We supply fixtures to car body shops. Customers now run several body types through one station, and want floor-standing three-axis positioners, four to six to a body, that lift, locate and hold it.

1. Volume: 150 units a year.
2. Payload: 300 kg on the top face, clamp included, lifted and lowered.
3. Working travel: 450 mm along, 300 mm across, 300 mm up, at 200 mm/s on each axis.
4. At standstill it holds a side force of 3,000 N at the top face, at any height.
5. It returns to a taught point within 0.05 mm.
6. If power or air fails, a raised load stays up. It may settle by 15 mm at most.
7. At its lowest, the top face is no more than 1,050 mm above the floor, and no other part of the unit stands higher.
8. The unit with all its movements and cables stays within 1,600 x 1,000 mm of floor.
9. Mass: 350 kg at most, for the station hoist.
10. The clamp needs four M10 threads on a 64 mm square and two 8 H7 holes 64 mm apart on its centre line.
11. The floor takes M12 anchors and is up to 25 mm out of level.
12. Supply to each unit: 540 V DC at 10 A, 24 V DC, fieldbus, two-channel safe torque off, air at 6 bar.
13. Weld spatter and grinding dust are constant. Running surfaces must be covered.
14. One spare motor must fit every axis. Greasing must not need guards taken off.

Our shop cuts, bends, welds, machines, grinds and paints. Regular suppliers cover gear cutting, heat treatment, castings, forgings, extrusions, plastics and standard drive parts.

## Design

## What the body does to the unit

- **Lift.** The payload and about 14 kg of rising parts give 314 kg x 9.81 = 3,080 N.
- **Side force.** At full lift the top face stands 1,247 mm above the base's underside, and the 3,000 N acts there. Each axis is held at its rack, so the levers run to there. On the cross-axis carriages, 250 mm apart, it gives 3,000 x 1,084 / (2 x 250) = 6.5 kN each. On the lower ones, 320 mm apart, it gives 3,000 x 1,197 / (2 x 320) = 5.6 kN.
- **Brake stop.** On X and Y, a brake that closes in motion loads the gearing harder than the inverter lets the motor.

## Stacking three axes below the top face

The long axis X goes on the floor, Y rides on it, and Z stands on Y. Each horizontal axis has two size 25 profile rails with four carriages. The top face then sits at 947 mm when lowered.

| Choice | Taken | Rejected, and why |
|---|---|---|
| X and Y drive | Rack and pinion, motor on the moving part | Ball screw with in-line motor: on Y, 384 mm of front reach + 405 mm to the bed's rear + 203 mm of motor = 992 mm before any coupling or bearing, against 1,000. Belt: at about 1 MN specific stiffness, 3,000 N stretches 0.45 m by 1.35 mm |
| Z form | Ram that rises out of a short column | Carriage on a column: rails that reach its top position stand beside the body when it is down |
| Z reducer | Worm, 47:1 | The 12:1 planetary gives about 2,050 N on the small pinion, against 3,080. Its coaxial drive would also reach 428 mm from the ram, against 265 over the worm drive's plugs |
| Frames | Welded steel, seats milled afterwards | Castings: three large patterns for 150 a year, and the same milling |

## One small gearbox for X and Y

One motor serves all axes: 2.6 Nm rated, 7.8 Nm peak, 3,000 rpm, with inverter, encoder and 6 Nm brake.

The pinion has module 2 and 14 teeth, so its radius is 14 mm. With a size 60 planetary reducer:

- Force: 2.6 x 12 x 0.92 / 0.014 = 2,050 N, rated at 2,000 N. The inverter limits the peak to 3,500 N.
- Speed: 200 mm/s needs 1,640 rpm.
- Brake: 6 x 12 / 0.014 = 5,140 N, which holds the side force at rest.

The brake stop sizes the teeth. With all the load on one tooth tip and a form factor of 4.4, root stress is 5,140 x 4.4 / (25 x 2) = 452 MPa, against 500 allowed. Module 1.5 with 19 teeth, at nearly the same radius, would see 593 MPa. Each 6202 bearing takes 5,140 / (2 cos 20°) = 2.7 kN, against a static rating of 3.75 kN. The steel coupling is rated 66 Nm, 132 Nm peak, for the brake's 72 Nm.

Repeatability needs the mesh closed. The pinion runs in a sleeve bored 1.5 mm off centre. Turning it 20° either way moves the pinion 0.5 mm. The slit housing clamps the sleeve, and the sleeve's own slit flange clamps the coupling housing, so the motor need not turn with the sleeve during setting.

## A rack that is also the ram

The Z rack is a 50 x 30 mm bar with a size 35 roller rail on its back, guided by two carriages 120 mm apart. A module 2.5 pinion with 24 teeth drives it at a radius of 30 mm.

- Force: 2.6 x 47 x 0.78 / 0.030 = 3,180 N, rated at 3,150 N.
- Speed: 200 mm/s needs 2,990 rpm of the motor's 3,000.

At full lift the side force acts 458 mm above the upper carriage, which takes 3,000 x (458 + 120) / 120 = 14.5 kN. The housing alone would carry all that tilt, so the guide's back plate also stands on two lugs in the column.

## Holding the load without power

The brake holds first: the load puts 3,080 x 0.030 / 47 = 2.0 Nm on its 6 Nm. Behind it, a spring throws a forked pawl into notches along both edges of the rack, and air holds it back. The notches are 12 mm apart and their load faces are square, so the load cannot push the pawl out. Contact pressure is 3,080 / (2 x 5.5 x 4.5) = 62 MPa. Z must lift slightly to free it.

## Pieces and processes at 150 a year

| Family | Material | Process and what it asks |
|---|---|---|
| Base plate, slide plate, column foot | S235 | Plasma cut and drilled; seats milled |
| Bed plate, column plates, gussets | S235 | Laser cut, welded; functional faces milled afterwards |
| Base and bed beams, rack bars, top plate, blocks, lugs | S235 | Sawn bar, so mostly plain rectangles; seats milled or ground |
| Racks, pawl | 42CrMo4 | Sawn, cut, induction hardened; rack seats ground |
| Pinion shafts | 16MnCr5 | Turned, hobbed, case hardened, ground; shoulders below the tooth roots |
| Gear, Z and lock housings, Z back plate and adapter, lock cover, risers | 6061-T6 | Milled; bearing and sleeve seats bored through |
| Z cover, spacer, coupling housings | 6061-T6 | Turned, then drilled or milled |
| Eccentric sleeve, shaft cap, Z stop bar | C45 | Sleeve and cap turned; stop bar sawn and drilled |
| Strips, hood, chain guard, motor shields | DC01; the 4 mm strips DD11 | Laser cut and bent, one thickness each |
| Chain plates, brackets, tabs | S235 | Laser cut, mostly bent |

Bought: motors, reducers, couplings, guides, bearings, bellows, cable chains, trays, lock cylinder, valve, buffers and grease distributors.

## Spatter, cables and grease

Bellows cover the X and Y rails, and the ram above its gearbox. Two strips roof the X rack and leave a 60 mm slot for the gearbox's hanger; a slotted hood covers the Y rack. Perforated shields protect the inverters.

A 12 mm hybrid cable, a 7 mm bus cable and a 6 mm air hose run through the X and Y chains at a 100 mm bend radius, eight times the thickest cable. The Z chain is free for the clamp's lines. Five distributors with 15 outlets feed ten carriages and three meshes.

## Building it and getting back in

1. Weld the base, mill the rail and rack seats in one set-up, and fit X rails and rack.
2. Hang the X drive under the bed and lower the bed onto its carriages. Pins against two carriages set Y square to X. Set the backlash through holes in a bed beam.
3. Fit the slide with the Y drive and set its backlash. Only then slide the hood in.
4. Screw and dowel the column to the slide, then the Z gearbox with its ram to the column.
5. Add the Z reducer, motor, lock, bellows, chains and cables.

## Check against the brief

1. **150 a year:** every process suits small batches, but whether the shop has the hours for three units a week isn't shown and must be added up.
2. **300 kg:** to be tested. The rated 3,150 N leaves only 70 N over the load's 3,080 N, and the drag of guides and bellows may use that up. A full lift lasts 1.5 s, for which the drive has a peak of 9,000 N. The motor's mean torque over a station's cycle has to be worked out.
3. **Travel and speed:** travel met, 450, 300 and 300 mm. X and Y meet 200 mm/s. Z under full load is to be tested, as it needs 2,990 of the motor's 3,000 rpm; if it falls short, all axes need a faster motor.
4. **Side force:** met for holding, as the X and Y brakes give 5,140 N and the ram sees 3,000 x 458 x 25 / 417,000 = 82 MPa, which 42CrMo4 bears even if the notches treble it. The ram's deflection is to be tested: gross sections give 3,000 x 458² x 578 / (3 x 210,000 x 417,000) = 1.4 mm of bending. Teeth, notches and the give of the guides add to that, so I expect 2 mm or more. The buyer must say how much is allowed; for less, the ram needs a thicker section.
5. **0.05 mm:** to be tested, without side force. Only the motor encoders measure position. As drawn, the X and Y teeth have 0.16 mm of play, which the sleeves must close; the play of reducers and couplings comes on top and is still to be calculated.
6. **Power or air failure:** met from standstill: the brake holds 2.0 Nm with its 6. If it slips, the pawl catches the load within 12 mm, but its 62 MPa is for a load at rest: the blow on pawl and notches must be calculated before release. A failure at full speed is to be tested.
7. **Height:** met, 947 mm, or 972 mm with 25 mm of levelling. The lock's top is 98 mm below the face.
8. **Floor area:** met, about 1,405 x 890 mm over chains and tray tabs.
9. **Mass:** specified at 280 kg. The pieces add up nearer 315 kg, still inside 350; to be weighed.
10. **Clamp pattern:** met, four M10 threads on a 64 mm square and two 8 H7 holes 64 mm apart on its centre line.
11. **Floor:** met. Eight levelling screws have 37 mm in hand, with an M12 anchor beside each. Four anchors share the tilt: 3,000 x 1,272 / (488 x 4) = 2.0 kN each with 25 mm of levelling. The buyer must confirm that the floor bears this pull.
12. **Supply:** met. At peak force and full speed the drives take (2 x 3,500 / 0.92 + 9,000 / 0.78) x 0.2 = 3.8 kW before motor losses, against a supply of 5.4 kW. 24 V, fieldbus, safe torque off and air come through the same connector.
13. **Spatter:** missed in part. The X and Y rails are covered. The slots over both racks and the rear of the X rack's tunnel stay open, and below its gearbox the Z ram hangs in the open side of the column, with only the carriages' wipers to keep dirt out. Before release, bellows on both sides of its gearbox must cover the X rack, steel-wire brush strips must close the hood's slot, and a sheet must close the column's open side. Still to be worked out are where these bellows fold up, as the gearbox runs right up to its buffers, how the brushes are held in the 23 mm between hood and slide, and how the sheet is fixed so that the lugs' screws stay within reach and the top sensor sees only the ram. The model lacks all three. The brushes add drag on Y, and how well they stop grinding dust is to be tested. The life of the bellows cloth is to be tested.
14. **Motor and grease:** met; all three motors are alike, and the 15 capped nipples can be reached with the guards on.

Other trade-offs and open points: the sleeve's clamp screws lie over the bearings and may be tightened to 5 Nm only; their grip in a brake stop is not yet calculated. The hood must come off to reset the Y backlash. The Y chain has only 1 mm free above its plate, and in the model some of its links sink into the plate as Y moves; the room it needs there has still to be worked out. Friction in the gearing during a brake stop could raise the tooth stress to about 490 MPa, so near the 500 allowed that the brake's highest torque must still be measured; above 6.1 Nm, racks and pinions must be wider.

design.py (build123d, millimetres) builds the pieces and their assembly, and ends with product, the parts list, where each made piece names the folder of its shop programs. Its other words: bodies: what moves as one, the first standing still; joins: how the copies of a body hold; joints: a tree, each at 0 in the pose drawn; stops: copies that meet at the end of a range; loops: pins that close a linkage; couples: gears, screws, belts and cables; cables: drawn only; order: each copy with the way it comes from, and how far; show: about six seconds of the product at work; stands: false if it is held, hung or bolted down; mounted: what a wall, door or bench holds; slings: cloth or cord fast to two bodies; carries: the load of its use; yearly: how many are made in a year; spec: the ratings, loads, sizes and flows of such a product; drives: what moves each axis; tools: tool points with their payload; unit: two parts of one bought reducer or screw. Part 1 of 4:

FILE: design.py
"""Three-axis rack-and-pinion body positioner: X on a welded base, Y on a welded bed, Z in a column."""

import math
from functools import cache
from typing import NamedTuple

from build123d import *


# ---------------------------------------------------------------- sizes

x_stroke, y_stroke, overtravel = (-420, 30), (-225, 75), 5
x_range, y_range = ((start - overtravel, end + overtravel) for start, end in (x_stroke, y_stroke))
z_range, lock_stroke = (-6, 308), 8

# Base
base_length, base_width, base_thick, base_corner = 1220, 540, 20, 10
base_middle = base_length / 2
base_windows, base_window_width, window_radius = [(110, 262), (335, 575), (645, 885), (975, 1110)], 300, 25
base_slots, base_slot_width = [(25, 135), (200, 425), (495, 725), (795, 1020), (1085, 1195)], 39  # under the beams
beam_width, beam_height, x_gauge = 55, 65, 390
lifting_hole, lifting_pitch, lifting_height = 38, 548, 32
transport_x, transport_height, transport_d, transport_depth = 280, 48, 15, 25
level_pitch, level_y, level_length = 295, 247.5, 75
anchor_d, anchor_offset, anchor_y = 14.5, 28, level_y - 7  # for an M12 floor anchor beside each levelling screw
core_d, core_depth, core_pitch, core_count, core_middle = 40, 28, 45, 11, 275  # lighten the beams from below

# Seats and dowels
seat_play, dowel_d, dowel_length, pin_proud = 0.2, 8, 24, 8
gear_dowel_length, gear_dowel_depth, gear_dowel_pitch = 60, 10, 36

# Profile rail guide, size 25
rail_width, rail_height, rail_pitch, groove_width, groove_depth = 23, 22, 60, 23.2, 2
guide_height, carriage_width, carriage_length, carriage_gap, carriage_holes, cap_length = 40, 48, 58, 5.5, 35, 16
x_rail_length, y_rail_length = 1212, 710
bellows_width, bellows_foot, bellows_top, bellows_plate = 55, 4, 38, 3
pleat, cloth = 15, 0.5  # the cloth from a crest to a valley, and its thickness
carriage_reach = carriage_length / 2 + cap_length
x_seat = base_thick + beam_height - groove_depth

# Lead-in of bores and shafts
lead_in = 0.5

# Sheet
shield_sheet, sheet, heavy_sheet, bracket_sheet = 1, 3, 4, 5

# Tunnel over the X rack
tunnel_y, tunnel_width, tunnel_top, tunnel_slot, tunnel_lip = -70, 122, 112, 60, 19
bracket_length, bracket_foot_width = 100, 166

# Bed
bed_x, bed_near, bed_far, y_gauge, bed_beam, bed_height, bed_thick = 895, -305, 405, 320, 60, 59, 10
bed_z = x_seat + guide_height
bed_middle, bed_side, bed_inner = (bed_near + bed_far) / 2, (y_gauge + bed_beam) / 2, (y_gauge - bed_beam) / 2
bed_windows = [(-105, 105, 215, 330), (45, 105, -200, 135)]
y_seat = bed_height - groove_depth
bed_earth, rear_grease_y = (0, 60), 365
hood_width, hood_height, hood_slot, hood_slot_end, hood_foot = 120, 64, 72, -292, 22
nose_thick, nose_drop, nose_block_depth, nose_buffer_x, nose_buffer_d, nose_buffer_length = 10, 25, 30, -18, 50, 15

# Small rack gearbox, on X and Y: the pinion's axis is z, the rack runs along y
module, pinion_teeth, pinion_shift, pinion_face, backlash = 2, 14, 0.5, 26, 0.08
pinion_radius = module * pinion_teeth / 2
rack_line = pinion_radius + pinion_shift * module  # from the pinion's axis to the middle line of the rack's teeth
pinion_tip, rack_tip = rack_line + module, rack_line - module
rack_width, rack_height, x_rack_length, y_rack_length = 25, 21.5, 500, 350
rack_back = rack_tip + rack_height
bar_width, x_bar_thick, y_bar_thick = 50, 11.5, 17.5
x_bar_seat, y_bar_seat = base_thick - groove_depth, bed_thick - groove_depth
gear_low, gear_high, gear_front, gear_rear, gear_width, gear_slot, gear_slit = -27, 30, -38, 92, 56, 28, 2
sleeve_d, sleeve_flange, sleeve_lip = 44, 20, 3
eccentricity = 1.5  # turned 20 degrees either way, the sleeve moves the pinion 0.5 toward the rack or away
flange_shoulder, flange_cut, flange_slit, flange_screw_x = 3, 2, 6, 22
bell_d, bell_bore, bell_length, bell_floor, bell_flange, bell_square, bell_corner, bell_pilot, bell_bolts = 62, 49, 54, 4, 10, 76, 8, 60, 58
bell_flat, sight_plug_z = 29, 108
small_bearing, ring_shoulder = (15, 35, 11), 29  # 6202, and the bore of the shoulders that its outer ring bears on
riser_width, riser_height, riser_span, riser_holes, riser_nose = 55, 29, (35, 92), (48, 80), 8
x_riser_front, x_riser_taps = -20, (-2, 25)
coupling_d, coupling_span, coupling_hub, coupling_seat, reducer_shaft = 45, (81, 126), 18, 14, 16
hub_slit, coupling_screw_x, collar_d, collar_span, collar_screw_y = 1.5, -15, 36, (-17, -5), 11.5
pinion_span, pinion_shoulder = (sleeve_lip, coupling_span[0] + coupling_hub), 20
pinion_key, reducer_key = (5, 5, 14, 90), (5, 5, 14, 117)
bell_start = gear_width + sleeve_flange
bell_end = bell_start + bell_length
x_pinion, y_pinion = (785, x_bar_seat + x_bar_thick + rack_back), (10, -22)
x_rack_start, y_rack_start = 340, -272
x_bar_span, y_bar_span = (262, 972), (-280, 210)
buffer_d, buffer_length, buffer_height, stop_block_size, stop_screws = 30, 20, 40, (40, 50, 55), (22, 30)

# Planetary reducers, size 60, and the worm reducer
planetary_ratio, worm_ratio = 12, 47
planetary_flange, planetary_ring, planetary_neck, adapter_square, adapter_thick = 10, 46, 12, 80, 28
angle_head, angle_axis = 64, 208
worm_centres, worm_depth, worm_half, worm_low, worm_high, worm_flange_x = 56, 87, 80, -100, 74, -117
worm_bolts = [(x, z) for x in (-69, 69) for z in (65, -89)]

# Servo motor with inverter
motor_square, motor_body, motor_length, motor_cap, motor_pilot, motor_bolts, motor_shaft = 75, 185, 203, 70, 60, 58, 14
box_width, box_depth, box_span = 92, 40, (27, 186)
box_face = motor_square / 2 + box_depth
power_sockets = [(-21, 155), (21, 155)]
signal_sockets = [(-25, 50), (-25, 76), (-25, 102), (25, 50), (25, 76), (25, 102)]
power_rise, power_reach, signal_rise, signal_reach = 35, 58, 26, 34
shield_screws, shield_screw_depth, vent_d, vent_pitch = (60, 140), 10, 3, 9

# Slide
slide_y, slide_length, slide_thick, y_carriage_pitch = 125, 322, 29, 250
slide_z = bed_z + y_seat + guide_height
pad_size, pad_height, relief_depth, relief_spans = (60, 72), 3, 5, [(-125, -35), (55, 125)]
slide_notch, foot_notch, slide_window = (100, -113), (90, -105), (-120, 120, -35, 125)
foot_thick, foot_screw_pitch = 12, 36

# Column
column_y, column_width, column_depth, column_height, flange_thick, web_thick, web_x = 150, 150, 120, 373, 10, 8, -7
column_z = slide_z + slide_thick + foot_thick
cheek_x, cheek_span, shelf_top = 100, (257, 300), 257
head_thick, head_top, rib_depth, rib_y, rib_thick = 12, 510, 28, 18, 8
lug_size, lug_screw_y, column_earth = (18, 25, 24), 38, (50, 120)
front_gusset, rear_gusset, gusset_thick = (115, 95), (76, 70), 8

# Z gearbox: the origin is the middle of the pinion
z_pinion = (-23, 434)
z_module, z_teeth, z_face, z_backlash = 2.5, 24, 36, 0.12
z_radius, z_pitch = z_module * z_teeth / 2, math.pi * z_module
z_left, z_right, z_half, z_low, z_high = -54, 81, 55, -60, 76
z_bearing, z_flange_d, z_cover_thick, z_spacer_length, z_adapter_thick = (35, 72, 17), 110, 8, 23, 20  # 6207
z_inset, z_spigot = 3, 2.8  # the outer rings float 0.2 each way: the reducer locates the shaft
z_bolts = [(x, z) for x in (-26, 26) for z in (-38, 38)]
z_shaft_length, z_shoulder, hollow_bore, z_key = 232, 44, 30, (8, 7, 56, 190)
worm_back = -z_half - z_spacer_length - z_adapter_thick
worm_y = worm_back - worm_depth / 2
cap_d, cap_thick = 50, 16

# Z ram: the rack with a size 35 roller rail on its back, in two carriages
z_rack_width, z_rack_depth, z_rack_span, z_toothed = 50, 30, (-388, 234), (-43, 5)
z_rib_width, z_rebate = 38, 6
z_rack_tip = z_radius - z_module
z_rack_edge, z_rack_back = z_rack_tip + z_rebate, z_rack_tip + z_rack_depth
z_rail_width, z_rail_height, z_rail_pitch, z_rail_span = 34, 32, 40, (-400, 170)  # DIN 645, size 35
z_guide_height, z_carriage_width, z_carriage_length, z_carriage_gap, z_carriage_holes, z_cap_length = 48, 70, 80, 6.5, 50, 19
z_carriage_zs = (-26, 94)
z_seat = z_rack_back - groove_depth
z_rail_head, z_carriage_top = z_seat + z_rail_height, z_seat + z_guide_height
back_face, back_shoulder, back_wall_top = 123, 6, 50
ram_x, ram_head_low = 54, z_rail_span[1] + 1

# Rack lock: a forked pawl and a ratchet in both edges of the rack
lock_left, lock_right, lock_top, lock_cover = -48, z_right - 1, 154, 8
pawl_z, pawl_thick, pawl_length, pawl_fork, pawl_fillet, pawl_flat, pawl_bite = 118, 20, 64, 12, 1, 2.5, 4.5
ratchet_pitch, ratchet_count, ratchet_reach, ratchet_root, ratchet_play = 12, 26, 8, 1.5, 0.5
pawl_tip = z_rack_edge + pawl_bite - lock_stroke
cylinder_square, cylinder_length, cylinder_bolts, cylinder_bore = 54.5, 45 + lock_stroke, 38, 40  # ISO 21287, bore 40
rod_d, rod_shoulder, rod_pitch, rod_thread, rod_nut = 12, 7, 1.25, 19, 5  # ISO 21287: M10 x 1.25

# Parts that rise with the Z rack
top_thick, top_width, tool_holes = 18, 100, 64
z_bellows_size, z_bellows_corner, z_bellows_fold, z_folds = (98, 78), 10, 10, 22
bar_span, bar_low, chain_bar_thick = (83, 123), 72, 10
z_stop_x, z_stop_size, top_buffer_d, top_buffer_y, foot_buffer = 41, (28, 90, 20), 20, 38, (44, 20)

# Cable chains, series 15: pitch 30.5
link_pitch, link_height, link_width, link_wall, link_gap, link_pin, link_floor, link_screws = 30.5, 23, 60, 3, 0.3, 8, 12.5, (13, 36)
end_floor, chain_lanes = 4, ((12, 15), (7, -3), (6, -15))  # the diameter and place of power cable, bus cable and hose
link_bend = (-1, 31)
x_chain_y, y_chain_x, z_chain_y = -342, 266, -100
wide_bend, tight_bend = 100, 63
x_chain_start, y_chain_start, z_chain_start = 305, -50, (bar_span[1] + heavy_sheet + link_floor + 2 * tight_bend, -110)
floor_top = 4

# Wire trays
tray_width, tray_wire, tray_pitch, x_tray_height, bed_tray_height = 50, 4, 62, 50, 36
tab_length, tab_width, tab_height, tab_screws, tab_near, tab_far = 100, 42, 20, 26, 37, 62
clamp_thick = 2
edge_screw_z, bed_screw_z = 13, 40
x_tray_start, x_tray_bend, x_tray_end = 375, 45, 100
y_tray_span, rear_tray_span = (-150, 215), (-180, 195)
x_tabs, end_tabs, y_tabs = (607,), (-135, 54), (-110, 45)
bed_tab_top = bed_screw_z - edge_screw_z + floor_top

# Grease distributors, valve and sensor
grease_size, grease_pitch, grease_screws = (56, 30, 20), 18, 18
slide_grease, guide_grease = [(-168, -47), (-168, 65)], (168, 65)
nose_grease_x = 110
valve_x, valve_span, valve_screws = -28, (109, 225), [(-62, 123), (-62, 180)]
sensor_z = 328  # the rack's stop plate leaves its beam 6 before the upper buffer

# ---------------------------------------------------------------- features

CUT = Mode.SUBTRACT
PITCH = {3: 0.5, 4: 0.7, 5: 0.8, 6: 1, 8: 1.25, 10: 1.5, 12: 1.75, 16: 2}
TAP_DRILL = {4: 3.3, 5: 4.2, 6: 5, 8: 6.8, 10: 8.5, 12: 10.2, 16: 14}
CLEARANCE = {4: 4.5, 5: 5.5, 6: 6.6, 8: 9, 10: 11, 12: 13.5, 16: 17.5}
COUNTERBORE = {4: 8, 5: 10, 6: 11, 8: 15, 10: 18, 12: 20}
HEAD = {4: 7, 5: 8.5, 6: 10, 8: 13, 10: 16, 12: 18}
KEY = {4: 3, 5: 4, 6: 5, 8: 6, 10: 8, 12: 10}
WAY = {"+X": (1, 0, 0), "-X": (-1, 0, 0), "+Y": (0, 1, 0), "-Y": (0, -1, 0), "+Z": (0, 0, 1), "-Z": (0, 0, -1)}


class Holes(NamedTuple):
    """Like holes in one face: the way it looks, its coordinate, and the two other coordinates of each hole."""

    face: str
    level: float
    spots: list
    d: float
    depth: float
    through: bool = True
    tap: int = 0
    tap_depth: float = 0
    bore: float = 0
    bore_depth: float = 0
    sink: float = 0
    ream: bool = False
    flat: bool = False
    fine: float = 0

    @property
    def pitch(self):
        return self.fine or PITCH[self.tap]

    def points(self, below=0.0):
        level = self.level - below * (1 if self.face[0] == "+" else -1)
        return [point(self.face[1], level, *spot) for spot in self.spots]

    def seats(self, lift=0.0):
        """Where the heads of its screws bear."""
        return [Plane(p, z_dir=WAY[self.face]).location for p in self.points(self.bore_depth - lift)]

    def threads(self):
        return [{"male": False, "d": self.tap, "pitch": self.pitch, "from": a, "to": b} for a, b in zip(self.points(), self.points(self.tap_depth))]


def tapped(face, level, spots, m, depth, through=False):
    return Holes(face, level, spots, TAP_DRILL[m], depth if through else depth + 3 * PITCH[m], through, m, depth)


def cleared(face, level, spots, m, depth):
    return Holes(face, level, spots, CLEARANCE[m], depth)


def counterbored(face, level, spots, m, depth, sunk):
    return Holes(face, level, spots, CLEARANCE[m], depth, bore=COUNTERBORE[m], bore_depth=sunk)


def countersunk(face, level, spots, m, depth):
    return Holes(face, level, spots, CLEARANCE[m], depth, sink=2.24 * m)  # ISO 10642


def dowelled(face, level, spots, depth, through=False):
    return Holes(face, level, spots, dowel_d, depth, through, ream=True)  # 8 H7


def grease_way(face, level, spot, depth, through=True):
    """A passage with an M6 mouth."""
    return Holes(face, level, [spot], TAP_DRILL[6], depth, through, 6, 8)


def point(axis, level, u, v):
    return {"X": (level, u, v), "Y": (u, level, v), "Z": (u, v, level)}[axis]


def both(size, middle=0.0):
    return (middle - size / 2, middle + size / 2)


def grid(us, vs):
    return [(u, v) for u in us for v in vs]


def row(count, pitch, middle=0.0):
    return [middle + (k - (count - 1) / 2) * pitch for k in range(count)]


def circle(count, radius, start=0.0):
    return [(radius * math.cos(a), radius * math.sin(a)) for a in (math.radians(start + 360 * k / count) for k in range(count))]


def rectangle(us, vs, radius=0.0):
    return [(us[0], vs[0], radius), (us[1], vs[0], radius), (us[1], vs[1], radius), (us[0], vs[1], radius)]


def octagon(us, vs, c):
    (a, b), (p, q) = us, vs
    return [(a + c, p), (b - c, p), (b, p + c), (b, q - c), (b - c, q), (a + c, q), (a, q - c), (a, p + c)]


def across(axis, span):
    """The sketch plane for a feature that runs along the axis over the span."""
    return {"X": Plane.YZ.offset(min(span)), "Y": Plane.XZ.offset(-max(span)), "Z": Plane.XY.offset(min(span))}[axis]


def outlined(plane, corners):
    """A sketch from corners (u, v) or (u, v, radius)."""
    turning = sum(a[0] * b[1] - b[0] * a[1] for a, b in zip(corners, [*corners[1:], corners[0]]))
    with BuildSketch(plane) as sketch:
        Polygon(*[c[:2] for c in corners][:: 1 if turning > 0 else -1], align=None)
        for corner in corners:
            if len(corner) > 2 and corner[2]:
                fillet(sketch.vertices().sort_by_distance((*corner[:2], 0))[0], corner[2])
    return sketch.sketch


def prism(axis, corners, span, mode=Mode.ADD):
    plane = across(axis, span)
    extrude(outlined(plane, corners), abs(span[1] - span[0]), dir=plane.z_dir, mode=mode)


def block(xs, ys, zs, mode=Mode.ADD):
    with Locations((min(xs), min(ys), min(zs))):
        Box(*(abs(b - a) for a, b in (xs, ys, zs)), align=Align.MIN, mode=mode)


def rounds(axis, d, span, spots=((0, 0),), mode=Mode.ADD, sides=0):
    """Cylinders, or with sides, prisms of that width across flats."""
    plane = across(axis, span)
    with BuildSketch(plane) as sketch:
        with Locations(*spots):
            RegularPolygon(d / 2, sides, major_radius=False) if sides else Circle(d / 2)
    extrude(sketch.sketch, abs(span[1] - span[0]), dir=plane.z_dir, mode=mode)


def bored(axis, d, span, spot=(0, 0), mouths=(0, 1)):
    """A seat with a lead-in at its open ends."""
    rounds(axis, d, span, [spot], CUT)
    for end in mouths:
        with Locations(Plane(point(axis, span[end], *spot), z_dir=WAY["+-"[end] + axis])):
            Cone(d / 2 + lead_in, d / 2, lead_in, align=(Align.CENTER, Align.CENTER, Align.MIN), mode=CUT)


def turned(profile, mode=Mode.ADD, y=0.0):
    """A body about z from corners (radius, z)."""
    revolve(outlined(Plane.XZ.offset(-y), profile), Axis((0, y, 0), (0, 0, 1)), mode=mode)


def stepped(steps, bore=0.0):
    """The profile of a shaft or bore from (diameter, from, to)."""
    return [(bore / 2, steps[0][1]), *((d / 2, z) for d, a, b in steps for z in (a, b)), (bore / 2, steps[-1][2])]


def folded(axis, line, thick, span):
    """Bent sheet along its middle line; the inside radius is one thickness."""
    ways = [(Vector(*b) - Vector(*a)).normalized() for a, b in zip(line, line[1:])]
    faces = []
    for side in (1, -1):
        faces.append([])
        for p, before, after in zip(line, [ways[0], *ways], [*ways, ways[-1]]):
            turn, mitre = before.cross(after).Z, (before + after) / (1 + before.dot(after))
            radius = 0 if abs(turn) < 1e-6 else thick if turn * side > 0 else 2 * thick
            faces[-1].append((p[0] - side * mitre.Y * thick / 2, p[1] + side * mitre.X * thick / 2, radius))
    prism(axis, faces[0] + faces[1][::-1], span)


def drill(*tables):
    for h in tables:
        places = [Plane(p, z_dir=WAY[h.face]).location for p in h.points()]
        with Locations(*places):
            if h.sink:
                CounterSinkHole(h.d / 2, h.sink / 2, h.depth, 90)
            elif h.bore:
                CounterBoreHole(h.d / 2, h.bore / 2, h.bore_depth, h.depth)
            else:
                Cylinder(h.d / 2, h.depth, align=(Align.CENTER, Align.CENTER, Align.MAX), mode=CUT)
            if h.tap:
                Cylinder(h.tap / 2, h.tap_depth, align=(Align.CENTER, Align.CENTER, Align.MAX), mode=CUT)


def cut_teeth(m, teeth, play, span, shift=0.0):
    """Involute gaps, 20 degrees, about z; a tooth points along +x."""
    pressure, pitch = math.radians(20), m * teeth / 2
    base, root, tip = pitch * math.cos(pressure), pitch + (shift - 1.25) * m, pitch + (shift + 1.1) * m

    def flank(r, side):
        roll = math.acos(min(base / r, 1))
        half = (math.pi * m / 2 - 2 * shift * m * math.tan(pressure) + play) / (2 * pitch) + math.tan(roll) - roll - math.tan(pressure) + pressure
        return (r * math.cos(half), side * r * math.sin(half))

    radii = [base + (tip - base) * k / 4 for k in range(5)]
    with BuildSketch() as gap:
        with BuildLine():
            for side in (1, -1):
                Spline(*[flank(r, side) for r in radii])
                Line(flank(root, side), flank(base, side))
            Line(flank(root, 1), flank(root, -1))
            Polyline(flank(tip, 1), (tip + m, 0), flank(tip, -1))
        make_face()
    with BuildSketch(Plane.XY.offset(span[0])) as gaps:
        with PolarLocations(0, teeth, 180 / teeth):
            add(gap.sketch)
    extrude(gaps.sketch, span[1] - span[0], dir=(0, 0, 1), mode=CUT)


def cut_rack(axis, m, play, pitch_line, gaps, span):
    """Straight gaps, 20 degrees, at the places v; the teeth point toward -u."""
    half = lambda depth: math.pi * m / 4 + play / 2 - depth * math.tan(math.radians(20))
    root, tip = 1.25 * m, -1.1 * m
    plane = across(axis, span)
    with BuildSketch(plane) as sketch:
        with Locations(*[(pitch_line, v) for v in gaps]):
            Polygon((tip, -half(tip)), (root, -half(root)), (root, half(root)), (tip, half(tip)), align=None)
    extrude(sketch.sketch, span[1] - span[0], dir=plane.z_dir, mode=CUT)


def keyway(key, shaft_d, mode=CUT):
    """DIN 6885 A, on the +x side of a shaft along z; as a cut it is the seat, added it is the key."""
    width, height, length, z = key
    floor = shaft_d / 2 - (height + 1) / 2
    with BuildSketch(Plane.YZ.offset(floor)) as sketch:
        with Locations((0, z)):
            SlotOverall(length, width, rotation=90)
    extrude(sketch.sketch, height, dir=(1, 0, 0), mode=mode)


def frame(origin, x="+X", z="+Z"):
    return Plane(origin, x_dir=WAY.get(x, x), z_dir=WAY.get(z, z)).location


# ---------------------------------------------------------------- base

level_spots = grid(row(4, level_pitch, base_middle), both(2 * level_y))
x_bar_screws = grid((322, 590, 630, 905), both(36))
foot_screws = grid((60, 85), both(146))
chain_plate_arms = (32, 332)
connector_screws, base_earth = grid(both(76, 165), [edge_screw_z]), (234, edge_screw_z)


def link_spots(u, v):
    """The screws of a chain's end link that lies along u."""
    return grid(both(link_screws[0], u), both(link_screws[1], v))


def tab_spots(middles, z):
    return [(u, z) for middle in middles for u in both(tab_screws, middle)]


x_stop_xs = (x_bar_span[0] + stop_block_size[0] / 2, x_bar_span[1] - stop_block_size[0] / 2)
stop_spots = grid(both(stop_screws[0]), both(stop_screws[1]))
x_stop_spots = [(x + u, v) for x in x_stop_xs for u, v in stop_spots]
x_bar_groove = ((x_bar_span[0] - 1, base_windows[-1][0] + 1), both(bar_width + seat_play, tunnel_y), (x_bar_seat, base_thick))
x_bar_taps = [tapped("+Z", x_bar_seat, [(x, tunnel_y + y) for x, y in spots], m, x_bar_seat, True) for spots, m in ((x_bar_screws, 6), (x_stop_spots, 8))]
base_corner_holes = Holes("+Z", base_thick, grid(both(base_length - 32, base_middle), both(300)), 6.6, base_thick)
base_plate_holes = [
    tapped("+Z", base_thick, level_spots, 16, base_thick, True),
    tapped("+Z", base_thick, [(u, tunnel_y + y) for x, y in foot_screws for u in (x, base_length - x)], 6, base_thick, True),
    Holes("+Z", base_thick, [(x + anchor_offset, math.copysign(anchor_y, y)) for x, y in level_spots], anchor_d, base_thick),
    base_corner_holes,
    tapped("-Y", -base_width / 2, tab_spots(chain_plate_arms + x_tabs, edge_screw_z), 6, 12),
    tapped("+X", base_length, tab_spots(end_tabs, edge_screw_z) + connector_screws, 6, 12),
    tapped("+X", base_length, [base_earth], 5, 10),
]
base_openings = [rectangle(span, both(base_window_width), window_radius) for span in base_windows]
base_openings += [rectangle(span, both(base_slot_width, y), 15) for span in base_slots for y in both(x_gauge)]


def make_base_plate():
    with BuildPart() as part:
        prism("Z", octagon((0, base_length), both(base_width), base_corner), (0, base_thick))
        for opening in base_openings:
            prism("Z", opening, (0, base_thick), CUT)
        block(*x_bar_groove, CUT)
        drill(*base_plate_holes, *x_bar_taps)
    return part.part


x_rail_spots, y_rail_spots = grid(row(20, rail_pitch), [0]), grid(row(12, rail_pitch), [0])
lifting_holes = Holes("-Y", -beam_width / 2, grid(row(3, lifting_pitch), [lifting_height]), lifting_hole, beam_width)
x_rail_taps = tapped("+Z", beam_height - groove_depth, x_rail_spots, 6, 14)
transport_spots = grid(both(2 * transport_x), [transport_height])
base_beam_holes = [
    Holes("-Y", -beam_width / 2, transport_spots, transport_d, transport_depth, False),
    Holes("-Z", 0, [(x, 0) for middle in both(2 * core_middle) for x in row(core_count, core_pitch, middle)], core_d, core_depth, False),
    tapped("+Y", beam_width / 2, transport_spots, 10, beam_width - transport_depth, True),
    *[Holes(face, x, [(0, 13)], 5, 10, False) for face, x in zip(("-X", "+X"), both(base_length))],
]


def make_base_beam():
    with BuildPart() as part:
        block(both(base_length), both(beam_width), (0, beam_height))
        block(both(base_length), both(groove_width), (beam_height - groove_depth, beam_height), CUT)
        drill(lifting_holes, x_rail_taps, *base_beam_holes)
        for blind in base_beam_holes[:2]:
            with Locations(*blind.seats(-blind.depth)):
                Cone(0, blind.d / 2, 0.3 * blind.d, align=(Align.CENTER, Align.CENTER, Align.MAX), mode=CUT)
    return part.part


def rack_screws(length):
    return row(round(length / 75), 75, length / 2)


def rack_gaps(length, first):
    """The gaps of a rack whose pinion stands at first."""
    pitch, margin = math.pi * module, 2 * module
    return [first + k * pitch for k in range(math.ceil((margin - first) / pitch), math.floor((length - margin - first) / pitch) + 1)]


def rack_holes(length):
    return [tapped("+X", rack_back, grid(rack_screws(length), [0]), 6, 10)]


def small_rack(length, first):
    with BuildPart() as part:
        block((rack_tip, rack_back), (0, length), both(rack_width))
        cut_rack("Z", module, backlash, rack_line, rack_gaps(length, first), both(rack_width))
        drill(*rack_holes(length))
    return part.part


x_rack_mesh, y_rack_mesh = x_pinion[0] - x_rack_start, y_pinion[1] - y_rack_start


def make_x_rack():
    return small_rack(x_rack_length, x_rack_mesh)


def make_y_rack():
    return small_rack(y_rack_length, y_rack_mesh)


x_bar_sunk = 7
x_bar_holes = [
    counterbored("-Z", 0, grid([x_rack_start + x for x in rack_screws(x_rack_length)], [0]), 6, x_bar_thick, x_bar_sunk),
    counterbored("+Z", x_bar_thick, x_bar_screws, 6, x_bar_thick, x_bar_sunk),
    cleared("+Z", x_bar_thick, x_stop_spots, 8, x_bar_thick),
]


def make_x_rack_bar():
    with BuildPart() as part:
        block(x_bar_span, both(bar_width), (0, x_bar_thick))
        drill(*x_bar_holes)
    return part.part


stop_block_holes = [
    counterbored("+Z", stop_block_size[2], stop_spots, 8, stop_block_size[2], 9),
    tapped("+X", stop_block_size[0] / 2, [(0, buffer_height)], 8, 14),
]


def make_stop_block():
    with BuildPart() as part:
        block(both(stop_block_size[0]), both(stop_block_size[1]), (0, stop_block_size[2]))
        drill(*stop_block_holes)
    return part.part


bracket_low = base_thick + heavy_sheet
bracket_foot_holes = [cleared("+Z", bracket_low, foot_screws, 6, heavy_sheet)]
strip_xs, strip_y = both(68, bracket_length / 2), 43
tunnel_bracket_holes = [tapped("+Z", tunnel_top, grid(strip_xs, both(2 * strip_y)), 6, bracket_sheet, True)]
strip_screw_xs = [u for x in strip_xs for u in (x, base_length - x)]
front_strip_holes = [countersunk("+Z", tunnel_top + heavy_sheet, grid(strip_screw_xs, [-strip_y]), 6, heavy_sheet)]
rear_strip_holes = [countersunk("+Z", tunnel_top + heavy_sheet, grid(strip_screw_xs, [strip_y]), 6, heavy_sheet)]


def make_bracket_foot():
    with BuildPart() as part:
        prism("Z", rectangle((0, bracket_length), both(bracket_foot_width), 2), (base_thick, bracket_low))
        drill(*bracket_foot_holes)
    return part.part


def make_tunnel_bracket():
    side, top = (tunnel_width - bracket_sheet) / 2, tunnel_top - bracket_sheet / 2
    with BuildPart() as part:
        folded("X", [(-side, bracket_low), (-side, top), (side, top), (side, bracket_low)], bracket_sheet, (0, bracket_length))
        rounds("Y", 20, both(tunnel_width), grid(row(3, 28, bracket_length / 2), [58]), CUT)
        drill(*tunnel_bracket_holes)
    return part.part


def make_front_strip():
    side, top = -(tunnel_width - heavy_sheet) / 2, tunnel_top + heavy_sheet / 2
    with BuildPart() as part:
        folded("X", [(-tunnel_slot / 2, top), (side, top), (side, bracket_low)], heavy_sheet, (0, base_length))
        for x in (0, base_length):
            block(both(2 * bracket_length + 6, x), (-tunnel_width / 2, -tunnel_width / 2 + 9), (0, top + heavy_sheet), CUT)
        drill(*front_strip_holes)
    return part.part


def make_rear_strip():
    side, top = (tunnel_width + heavy_sheet + 1) / 2, tunnel_top + heavy_sheet / 2
    with BuildPart() as part:
        folded("X", [(tunnel_slot / 2, top), (side, top), (side, tunnel_top + heavy_sheet - tunnel_lip)], heavy_sheet, (0, base_length))
        drill(*rear_strip_holes)
    return part.part


chain_plate_width, arm_width = 64, 46
x_chain_plate_holes = [
    cleared("-Y", -base_width / 2 - heavy_sheet, tab_spots(chain_plate_arms, edge_screw_z), 6, heavy_sheet),
    tapped("+Z", floor_top, link_spots(x_chain_start + link_pitch / 2, x_chain_y), 4, heavy_sheet, True),
]


def make_x_chain_plate():
    edge, (outer, inner), z = -(base_width + heavy_sheet) / 2, both(chain_plate_width, x_chain_y), floor_top - heavy_sheet / 2
    with BuildPart() as part:
        for x in chain_plate_arms:
            folded("X", [(inner, z), (edge, z), (edge, base_thick)], heavy_sheet, both(arm_width, x))
        start, end = chain_plate_arms[0] - arm_width / 2, chain_plate_arms[1] + arm_width / 2
        prism("Z", [(start, outer, 6), (end, outer, 6), (end, inner), (start, inner)], (floor_top - heavy_sheet, floor_top))
        rounds("Z", 5, (0, floor_top), grid((27, 44), both(36, x_chain_y)), CUT)
        drill(*x_chain_plate_holes)
    return part.part


tray_tab_holes = [
    cleared("+X", heavy_sheet, tab_spots([0], edge_screw_z - floor_top), 6, heavy_sheet),
    tapped("+Z", 0, [(tab_near, 0), (tab_far, 0)], 4, heavy_sheet, True),
]


def make_tray_tab():
    with BuildPart() as part:
        folded("Y", [(tab_length, -heavy_sheet / 2), (heavy_sheet / 2, -heavy_sheet / 2), (heavy_sheet / 2, tab_height - heavy_sheet)], heavy_sheet, both(tab_width))
        drill(*tray_tab_holes)
    return part.part


# ---------------------------------------------------------------- bed: the origin is midway between its beams on its underside, over the middle line of the base

carriage_spots = grid(both(carriage_holes), both(carriage_holes))
bracket_screws, chain_plate_screws = both(64, -x_gauge / 2), (-227, -97, 58)
side_spots = sorted({*tab_spots(y_tabs, bed_screw_z), *grid(bracket_screws + chain_plate_screws, [bed_screw_z])})
y_rail_taps = tapped("+Z", y_seat, [(0, bed_middle + y) for y, _ in y_rail_spots], 6, 14)
x_carriage_holes = counterbored("+Z", bed_height, [(x, y + side) for side in both(x_gauge) for x, y in carriage_spots], 6, bed_height, 12)
clamp_spots = grid([gear_front + 8], (10, gear_width - 10))
key_holes = Holes("+Z", bed_height, [(x_pinion[0] + y - bed_x + y_gauge / 2, tunnel_y + z - gear_width / 2) for y, z in clamp_spots], 8, bed_height)  # for the key to the X eccentric's clamp
pin_offset, pin_depth = (carriage_width + dowel_d) / 2, dowel_length - pin_proud + 1
bed_pin_hole = dowelled("-Z", 0, [(0, pin_offset - x_gauge / 2)], pin_depth)  # its pin bears on a carriage of the front rail and sets Y square to X
bed_beam_holes = [
    tapped("-X", -bed_beam / 2, side_spots, 6, 12),
    tapped("+X", bed_beam / 2, side_spots, 6, 12),
    tapped("-Y", bed_near, [(0, bed_beam / 2)], 8, 12),
    tapped("+Y", bed_far, tab_spots([0], bed_screw_z), 6, 12),
]


def make_bed_beam():
    with BuildPart() as part:
        block(both(bed_beam), (bed_near, bed_far), (0, bed_height))
        block(both(groove_width), (bed_near, bed_far), (y_seat, bed_height), CUT)
        drill(y_rail_taps, x_carriage_holes, key_holes, bed_pin_hole, *bed_beam_holes)
    return part.part


y_bar_x = y_pinion[0] - rack_back - y_bar_thick / 2
y_bar_screws = (-262, -157, -5, 95, 195)
y_stop = (y_pinion[0] + 14, y_pinion[1] + gear_rear + y_range[1] + buffer_length + stop_block_size[0] / 2)
nose_half, cheek_end = hood_width / 2 - sheet - 0.5, bed_near + nose_block_depth + 2
hood_foot_start = cheek_end + 5
hood_spots = grid(both(hood_width + hood_foot + 2, y_pinion[0]), (bed_far - 38, bed_far - 12))
y_groove_corner = 4
y_bar_groove = (both(y_bar_thick + seat_play, y_bar_x), (y_bar_span[0] - y_groove_corner - 1, bed_windows[0][2] + 2 * y_groove_corner), (y_bar_seat, bed_thick))
y_bar_taps = tapped("+Z", y_bar_seat, grid([y_bar_x], y_bar_screws), 6, y_bar_seat, True)
bed_plate_holes = [
    countersunk("+Z", bed_thick, grid([x_pinion[0] - bed_x + y for y in x_riser_taps], [tunnel_y]), 10, bed_thick),  # in the open between beam and hood
    tapped("+Z", bed_thick, hood_spots, 6, bed_thick, True),
    tapped("+Z", bed_thick, [(y_stop[0] + v, y_stop[1] + u) for u, v in stop_spots], 8, bed_thick, True),
    tapped("-Y", bed_near, grid(both(grease_screws, nose_grease_x), [bed_thick / 2]), 5, 12),
    tapped("-Z", 0, [bed_earth, *grid(both(grease_screws), [rear_grease_y])], 5, bed_thick, True),
]


def make_bed_plate():
    with BuildPart() as part:
        block(both(2 * bed_inner), (bed_near, bed_far), (0, bed_thick))
        for x0, x1, y0, y1 in bed_windows:
            prism("Z", rectangle((x0, x1), (y0, y1), window_radius), (0, bed_thick), CUT)
        for span in ((-bed_inner, y_pinion[0] - nose_half), (y_pinion[0] + nose_half, y_pinion[0] + nose_half + 12)):
            block(span, (bed_near, hood_foot_start), (0, bed_thick), CUT)
        prism("Z", rectangle(*y_bar_groove[:2], y_groove_corner), y_bar_groove[2], CUT)
        drill(*bed_plate_holes, y_bar_taps)
    return part.part


y_drive_z = y_seat + guide_height - riser_height - gear_width
y_rack_z = y_drive_z + gear_width / 2
nose_holes = [countersunk("-Y", -nose_thick, [(nose_buffer_x, y_rack_z)], 6, nose_thick)]


def make_bed_nose():
    half, top, corner = nose_half, bed_thick + hood_height - sheet - 0.5, 6
    with BuildPart() as part:
        prism("Y", [(-half, -nose_drop), (half, -nose_drop), (half, top - corner), (half - corner, top), (corner - half, top), (-half, top - corner)], (-nose_thick, 0))
        drill(*nose_holes)
    return part.part


nose_block_length = hood_width - 2 * sheet - 0.6
cheek_spots = grid(both(16, bed_near + nose_block_depth / 2), [-15])
nose_block_holes = [tapped(face, x, cheek_spots, 6, 12) for face, x in zip(("-X", "+X"), both(nose_block_length))]


def make_nose_block():
    with BuildPart() as part:
        block(both(nose_block_length), (bed_near, bed_near + nose_block_depth), (-nose_drop, 0))
        drill(*nose_block_holes)
    return part.part


y_bar_holes = [
    counterbored("-X", -y_bar_thick / 2, grid([y_rack_start + y for y in rack_screws(y_rack_length)], [y_rack_z - y_bar_seat]), 6, y_bar_thick, y_bar_thick - 8),
    counterbored("+Z", bar_width, grid([0], y_bar_screws), 6, bar_width, 7),
]


def make_y_rack_bar():
    with BuildPart() as part:
        block(both(y_bar_thick), y_bar_span, (0, bar_width))
        drill(*y_bar_holes)
    return part.part


hood_holes = [
    cleared("+Z", sheet, [(x - y_pinion[0], y) for x, y in hood_spots], 6, sheet),
    *[cleared(face, x, [(y, z - bed_thick) for y, z in cheek_spots], 6, sheet) for face, x in zip(("-X", "+X"), both(hood_width))],
]


def make_hood():
    side, toe, top, low = (hood_width - sheet) / 2, hood_width / 2 + hood_foot, hood_height - sheet / 2, sheet / 2
    with BuildPart() as part:
        folded("Y", [(-toe, low), (-side, low), (-side, top), (side, top), (side, low), (toe, low)], sheet, (bed_near - nose_thick, bed_far))
        prism("Z", rectangle(both(hood_slot), (hood_slot_end, bed_far + 10), 6), (hood_height - sheet, hood_height), CUT)
        block(both(2 * toe), (bed_near - nose_thick, hood_foot_start), (0, 2 * sheet + 2), CUT)
        for x in both(2 * side):
            block(both(sheet, x), (bed_near - nose_thick, cheek_end), (-bed_thick - nose_drop, 2 * sheet + 2))
        drill(*hood_holes)
    return part.part


class Chain(NamedTuple):
    """A cable chain: it leaves its fixed end along x of its place, and folds back toward z."""

    place: Location
    radius: float
    run: float
    links: int
    way: int

    def laid(self, run):
        def at(s):
            turn = min(max(s - run, 0) / self.radius, math.pi)
            return (min(s, run) + self.radius * math.sin(turn) - max(s - run - math.pi * self.radius, 0), self.radius * (1 - math.cos(turn)))

        pins, s = [at(0)], 0
        for _ in range(self.links):
            s += link_pitch
            for _ in range(5):
                s += link_pitch - math.dist(at(s), pins[-1])
            pins.append(at(s))
        return pins

    def pins(self, travel=0.0):
        goal, run = self.laid(self.run)[-1][0] + self.way * travel, self.run
        for _ in range(6):
            run += (goal - self.laid(run)[-1][0]) / 2
        return self.laid(run)

    def headings(self, travel=0.0):
        pins = self.pins(travel)
        return [math.degrees(math.atan2(abs(b[1] - a[1]), b[0] - a[0])) for a, b in zip(pins, pins[1:])]

    def bends(self, travel=0.0):
        headings = self.headings(travel)
        return [b - a for a, b in zip([0, *headings], headings)]

    def places(self):
        """The fixed end, each link, and the moving end."""
        return [self.place * Pos(x, 0, z) * Rot(0, -turn, 0) for (x, z), turn in zip([(-link_pitch, 0), *self.pins()], [0, *self.headings(), 180])]

    def end_screws(self, origin):
        return [(origin.inverse() * self.places()[-1] * Pos(*spot, -link_floor)).position for spot in link_spots(link_pitch / 2, 0)]


on_bed = Pos(bed_x, 0, bed_z)
on_slide = Pos(bed_x, slide_y, slide_z)
on_column = Pos(bed_x, column_y, column_z)
on_z = on_column * Pos(z_pinion[0], 0, z_pinion[1])
x_chain = Chain(frame((x_chain_start, x_chain_y, floor_top + link_floor), "-X"), wide_bend, 65, 23, -1)
y_chain = Chain(on_bed * frame((y_chain_x, y_chain_start, bed_thick + link_floor), "-Y"), wide_bend, 108, 18, -1)
z_chain = Chain(on_z * frame((z_chain_start[0], z_chain_y, z_chain_start[1]), "-Z", "-X"), tight_bend, 160, 24, -1)

x_bracket_z = floor_top + 2 * (link_floor + wide_bend) - bed_z
x_bracket_top = x_bracket_z + heavy_sheet
x_bracket_span, x_bracket_knee, x_bracket_leg = (-345, -285), -240, both(84, -x_gauge / 2)
x_chain_bracket_holes = [
    cleared("-X", -bed_side - heavy_sheet, grid(bracket_screws, [bed_screw_z]), 6, heavy_sheet),
    tapped("+Z", x_bracket_top, [(p.X, p.Y) for p in x_chain.end_screws(on_bed)], 4, heavy_sheet, True),
]


def make_x_chain_bracket():
    top, wall, outer = x_bracket_z + heavy_sheet / 2, -bed_side - heavy_sheet / 2, x_chain_y - link_width / 2
    with BuildPart() as part:
        folded("Y", [(x_bracket_span[0], top), (x_bracket_knee, top), (wall, top - (wall - x_bracket_knee)), (wall, bed_screw_z - 15)], heavy_sheet, x_bracket_leg)
        prism("Z", [(x_bracket_span[0], outer, 6), (x_bracket_span[1], outer, 6), (x_bracket_span[1], x_bracket_leg[0]), (x_bracket_span[0], x_bracket_leg[0])], (x_bracket_z, x_bracket_top))
        rounds("Z", 5, (x_bracket_z, x_bracket_top), [*grid((-322, -304), [-305]), (-310, -190)], CUT)
        drill(*x_chain_bracket_holes)
    return part.part


y_plate_span, y_plate_edge = (-300, 200), 320
guard_x, guard_flange, guard_height, guard_span = 205, 22, 139, (-168, 110)
guard_spots = grid([guard_x + 14], (guard_span[0] + 15, guard_span[1] - 15))
y_chain_plate_holes = [
    cleared("+X", bed_side + heavy_sheet, grid(chain_plate_screws, [bed_screw_z]), 6, heavy_sheet),
    tapped("+Z", bed_thick, [(x, y) for y, x in link_spots(y_chain_start + link_pitch / 2, y_chain_x)], 4, heavy_sheet, True),
    tapped("+Z", bed_thick, guard_spots, 4, heavy_sheet, True),
]
guard_holes = [cleared("+Z", bed_thick + sheet, guard_spots, 4, sheet)]


def make_y_chain_plate():
    wall, low = bed_side + heavy_sheet / 2, bed_thick - heavy_sheet / 2
    with BuildPart() as part:
        folded("Y", [(wall, bed_screw_z + 11), (wall, low), (y_plate_edge, low)], heavy_sheet, y_plate_span)
        rounds("Z", 5, (0, bed_thick), grid(both(36, y_chain_x), (-280, -262)), CUT)
        drill(*y_chain_plate_holes)
    return part.part


def make_chain_guard():
    wall, low, top = guard_x + sheet / 2, bed_thick + sheet / 2, bed_thick + guard_height - sheet / 2
    with BuildPart() as part:
        folded("Y", [(guard_x + guard_flange, low), (wall, low), (wall, top), (guard_x + guard_flange, top)], sheet, guard_span)
        drill(*guard_holes)
    return part.part


# ---------------------------------------------------------------- small rack gearbox

gear_middle, gear_slot_floor = gear_width / 2, 3 - rack_tip
gear_clamp_holes = counterbored("+X", gear_high, clamp_spots, 6, gear_high - gear_slit / 2, 7)
gear_grease = (22, 27)
gear_dowel_spots = grid(both(gear_dowel_pitch), [sum(riser_holes) / 2])
gear_dowel_holes = dowelled("+Z", gear_width, gear_dowel_spots, gear_dowel_depth)  # on Y, two dowels run from the slide through the riser into these
gear_grease_ways = [  # to the rack's teeth; the first mouth is plugged
    grease_way("+X", gear_high, (gear_grease[1], gear_middle), gear_high - gear_slot_floor),
    grease_way("+Z", gear_width, gear_grease, gear_middle, False),
]
gear_housing_holes = [
    gear_clamp_holes,
    tapped("-X", gear_low, clamp_spots, 6, -gear_low - gear_slit / 2, True),
    tapped("+X", gear_high, grid(riser_holes, [gear_middle]), 10, 19),
    tapped("+Z", gear_width, grid([0], riser_holes), 10, 19),
    gear_dowel_holes,
    *gear_grease_ways,
]


def make_gear_housing():
    with BuildPart() as part:
        block((gear_low, gear_high), (gear_front, gear_rear), (0, gear_width))
        bored("Z", sleeve_d, (0, gear_width), (0, -eccentricity))
        block((gear_low, gear_slot_floor), (gear_front, gear_rear), both(gear_slot, gear_middle), CUT)
        block(both(gear_slit), (gear_front, 0), (0, gear_width), CUT)
        drill(*gear_housing_holes)
    return part.part


sleeve_fit = sleeve_d - 0.03
sleeve_outside = [(sleeve_fit / 2 - lead_in, 0), (sleeve_fit / 2, lead_in), (sleeve_fit / 2, gear_width), (bell_d / 2, gear_width), (bell_d / 2, bell_start)]
sleeve_inside = [(ring_shoulder / 2, sleeve_lip - 1), (ring_shoulder / 2, sleeve_lip), (small_bearing[1] / 2, sleeve_lip), (small_bearing[1] / 2, bell_start - lead_in), (small_bearing[1] / 2 + lead_in, bell_start)]
sleeve_face, clamp_ring = -eccentricity - bell_d / 2, (gear_width + flange_shoulder + flange_cut, bell_start)
flange_screw_spot = (flange_screw_x, sum(clamp_ring) / 2)
sleeve_holes = [
    counterbored("-Y", sleeve_face, [flange_screw_spot], 6, -sleeve_face - flange_slit / 2, -sleeve_face - 13),
    tapped("+Y", sleeve_face + bell_d, [flange_screw_spot], 6, sleeve_face + bell_d - flange_slit / 2, True)._replace(bore=8, bore_depth=15),
    Holes("-X", -bell_d / 2, [(-eccentricity, flange_screw_spot[1])], 6, 10, False),  # for the bar that turns it
]
sleeve_window = ((-sleeve_d / 2, 0), both(sleeve_d + 2, -eccentricity), both(gear_slot, gear_middle))
sleeve_cut = ((0, bell_d / 2 + 1), both(bell_d + 2, -eccentricity), (clamp_ring[0] - flange_cut, clamp_ring[0]))
sleeve_slit = ((small_bearing[1] / 2 - 2, bell_d / 2 + 1), both(flange_slit), clamp_ring)
sleeve_notch = ((flange_screw_x, bell_d / 2 + 1), (sleeve_face, sleeve_face + sleeve_holes[0].bore_depth), both(sleeve_holes[0].bore, flange_screw_spot[1]))  # opens the counterbore to the rim

def make_eccentric_sleeve():
    """Its slit flange clamps the coupling housing, so the motor keeps its place when the backlash is set."""
    with BuildPart() as part:
        turned([(0, 0), *sleeve_outside, (0, bell_start)], y=-eccentricity)
        turned([(0, sleeve_inside[0][1]), *sleeve_inside, (0, bell_start)], CUT)
        for opening in (sleeve_window, sleeve_cut, sleeve_slit, sleeve_notch):
            block(*opening, CUT)
        drill(*sleeve_holes)
    return part.part


def shaft_profile(steps, lead):
    """A stepped shaft with a lead-in at both ends."""
    corners = stepped(steps)[1:-1]
    (r0, z0), (r1, z1) = corners[0], corners[-1]
    return [(r0 - lead, z0), (r0, z0 + lead), *corners[1:-1], (r1, z1 - lead), (r1 - lead, z1)]


journal = small_bearing[0] + 0.01
pinion_seats = (sleeve_lip, gear_width - sleeve_lip - small_bearing[2])
pinion_teeth_span = both(pinion_face, gear_middle)
pinion_steps = [
    (journal, pinion_span[0], pinion_seats[0] + small_bearing[2]),
    (pinion_shoulder, pinion_seats[0] + small_bearing[2], pinion_teeth_span[0]),
    (2 * pinion_tip, *pinion_teeth_span),
    (pinion_shoulder, pinion_teeth_span[1], pinion_seats[1]),
    (journal, pinion_seats[1], pinion_seats[1] + small_bearing[2] + 1),
    (coupling_seat, pinion_seats[1] + small_bearing[2] + 1, pinion_span[1]),
]
pinion_profile = shaft_profile(pinion_steps, lead_in)


def make_pinion_shaft():
    with BuildPart() as part:
        turned([(0, pinion_span[0]), *pinion_profile, (0, pinion_span[1])])
        cut_teeth(module, pinion_teeth, backlash, pinion_teeth_span, pinion_shift)
        keyway(pinion_key, coupling_seat)
    return part.part


bell_spigot, bell_nose, bell_blank = small_bearing[1] - 0.04, gear_width - sleeve_lip + 0.1, 98
bell_outside = [(bell_spigot / 2 - lead_in, bell_nose), (bell_spigot / 2, bell_nose + lead_in), (bell_spigot / 2, bell_start), (bell_d / 2, bell_start), (bell_d / 2, bell_end - bell_flange), (bell_blank / 2, bell_end - bell_flange), (bell_blank / 2, bell_end)]
bell_inside = [(ring_shoulder / 2, bell_nose), (ring_shoulder / 2, bell_nose + 2), (10, bell_nose + 2), (10, bell_start + bell_floor), (bell_bore / 2, bell_start + bell_floor), (bell_bore / 2, bell_end - 4), (bell_pilot / 2, bell_end - 4), (bell_pilot / 2, bell_end - lead_in), (bell_pilot / 2 + lead_in, bell_end)]
bell_outline = octagon(both(bell_square), both(bell_square), bell_corner)
bell_flange_spots = grid(both(bell_bolts), both(bell_bolts))
hub_spans = [(coupling_span[0], coupling_span[0] + coupling_hub), (coupling_span[1] - coupling_hub, coupling_span[1])]
coupling_screw_spots = grid([coupling_screw_x], (coupling_span[0] + 7, coupling_span[1] - 7))
bell_flat_cut = (both(bell_d / 2), (bell_flat, bell_d / 2), (bell_start, bell_end - bell_flange))  # for the riser's nose
bell_holes = [
    tapped("+Z", bell_end, bell_flange_spots, 5, bell_flange, True),
    Holes("-Y", -bell_d / 2, coupling_screw_spots[:1], 10, 18, flat=True),  # for the screw of the coupling's lower hub
    tapped("-X", -bell_d / 2, [(0, sight_plug_z)], 6, 7, True),
]


def make_coupling_housing():
    with BuildPart() as part:
        turned(bell_outside + bell_inside[::-1])
        prism("Z", bell_outline, (bell_nose, bell_end), Mode.INTERSECT)
        block(*bell_flat_cut, CUT)
        drill(*bell_holes)
    return part.part


riser_hole_table = [cleared("+Z", riser_height, grid([0], riser_holes), 10, riser_height), dowelled("+Z", riser_height, gear_dowel_spots, riser_height, True)]


riser_step = (both(riser_width), (bell_flat + 0.1, riser_span[0]), (0, riser_height - riser_nose))


def make_riser():
    """Its nose lies on the flat of the coupling housing and takes the reducer's torque; on Y it also carries the gearbox."""
    with BuildPart() as part:
        block(both(riser_width), (riser_step[1][0], riser_span[1]), (0, riser_height))
        block(*riser_step, CUT)
        drill(*riser_hole_table)
    return part.part


x_riser_holes = [
    counterbored("+Z", riser_height, grid([0], riser_holes), 10, riser_height, 10.5),
    tapped("+Z", riser_height, grid([0], x_riser_taps), 10, riser_height, True),
]


def make_x_riser():
    """It stays on the X drive, which comes off the bed with two screws from above."""
    with BuildPart() as part:
        block(both(riser_width), (x_riser_front, riser_span[1]), (0, riser_height))
        drill(*x_riser_holes)
    return part.part


shield_width, shield_span = box_width + 2 * shield_sheet + 0.6, (box_span[0] - shield_sheet - 1, box_span[1] + shield_sheet + 1)
shield_back = motor_square / 2 + 1
shield_front = box_face + 1
shield_screw_spots = grid([-motor_square / 2 - shield_screw_depth], shield_screws)


def vents(us, vs, keep_off=()):
    """A staggered field of vents between the bounds, clear of the circles (u, v, radius)."""
    columns = row(int((us[1] - us[0]) / (vent_pitch / 2)) + 1, vent_pitch / 2, sum(us) / 2)
    rows = row(int((vs[1] - vs[0]) / (vent_pitch * 0.87)) + 1, vent_pitch * 0.87, sum(vs) / 2)
    field = [(u, v) for i, u in enumerate(columns) for k, v in enumerate(rows) if (i + k) % 2 == 0]
    return [p for p in field if all(math.dist(p, c[:2]) > c[2] for c in keep_off)]


def make_motor_shield():
    t, relief = shield_sheet, 2.5 * shield_sheet
    (left, right), (low, high), front = both(shield_width), shield_span, -shield_front - t / 2
    faces, skirt = (-shield_front - t, -shield_front), (-shield_front + 6, -shield_back - 4)
    with BuildPart() as part:
        folded("Z", [(left + t / 2, -shield_back), (left + t / 2, front), (right - t / 2, front), (right - t / 2, -shield_back)], t, (low + relief, high - relief))
        folded("X", [(-shield_back, low + t / 2), (front, low + t / 2), (front, high - t / 2), (-shield_back, high - t / 2)], t, (left + relief, right - relief))
        rounds("Y", 25, faces, power_sockets, CUT)
        rounds("Y", 16, faces, signal_sockets, CUT)
        rounds("X", CLEARANCE[4], (left, right), shield_screw_spots, CUT)
        rounds("Y", vent_d, faces, vents((left + 7, right - 7), (low + 7, high - 7), [(*p, 16) for p in power_sockets] + [(*p, 11.5) for p in signal_sockets]), CUT)
        rounds("X", vent_d, (left, right), vents(skirt, (low + 7, high - 7), [(*p, 7) for p in shield_screw_spots]), CUT)
        rounds("Z", vent_d, (low, high), vents((left + 7, right - 7), skirt), CUT)
    return part.part


# ---------------------------------------------------------------- slide and column

y_drive_y = y_pinion[1] - slide_y
pad_spots = grid(both(y_gauge), both(y_carriage_pitch))
foot_spots = [(x, v) for x, y in pad_spots for v in both(foot_screw_pitch, y)]
slide_side_spots = grid([v for y in both(y_carriage_pitch) for v in both(20, y)], [15])
y_carriage_holes = counterbored("+Z", slide_thick, [(x + u, y + v) for x, y in pad_spots for u, v in carriage_spots], 6, slide_thick, 7)
y_riser_holes = counterbored("+Z", slide_thick - pad_height, grid([y_pinion[0]], [y_drive_y + y for y in riser_holes]), 10, slide_thick - pad_height, 11)
tooling_holes = cleared("+Z", slide_thick - pad_height, grid([y_pinion[0]], (-48, 141)), 6, slide_thick - pad_height)  # hold the plate on the mill
slide_pin_holes = dowelled("-Z", 0, grid([pin_offset - y_gauge / 2], both(y_carriage_pitch)), pin_depth)  # their pins bear on the carriages of the left rail
slide_dowel_holes = dowelled("-Z", 0, [(y_pinion[0] + x, y_drive_y + y) for x, y in gear_dowel_spots], slide_thick - pad_height, True)  # for the Y gearbox
foot_dowel_holes = dowelled("+Z", slide_thick, pad_spots[2:], dowel_length - foot_thick + 1)
slide_top_holes = [y_carriage_holes, y_riser_holes, tapped("+Z", slide_thick, foot_spots, 10, 19), tooling_holes, foot_dowel_holes]
slide_edge_holes = [
    tapped("-X", -bed_side, slide_side_spots, 6, 12),
    tapped("+X", bed_side, slide_side_spots, 6, 12),
    tapped("-Y", -slide_length / 2, [(-80, 16)], 8, 16),
]


def notched(notch, radius):
    (left, right), (front, rear), (a, b) = both(2 * bed_side), both(slide_length), both(notch[0], y_pinion[0])
    return [(left, front), (a, front), (a, notch[1], radius), (b, notch[1], radius), (b, front), (right, front), (right, rear), (left, rear)]


slide_outline = notched(slide_notch, 12)
slide_window_outline = rectangle(slide_window[:2], slide_window[2:], window_radius)
pad_inner = (bed_side - pad_size[0], slide_length / 2 - pad_size[1])


slide_reliefs = [(span, both(slide_length), (0, relief_depth)) for span in relief_spans]
pad_span = (slide_thick - pad_height, slide_thick)
between_pads = [(both(2 * pad_inner[0]), both(slide_length), pad_span), (both(2 * bed_side), both(2 * pad_inner[1]), pad_span)]
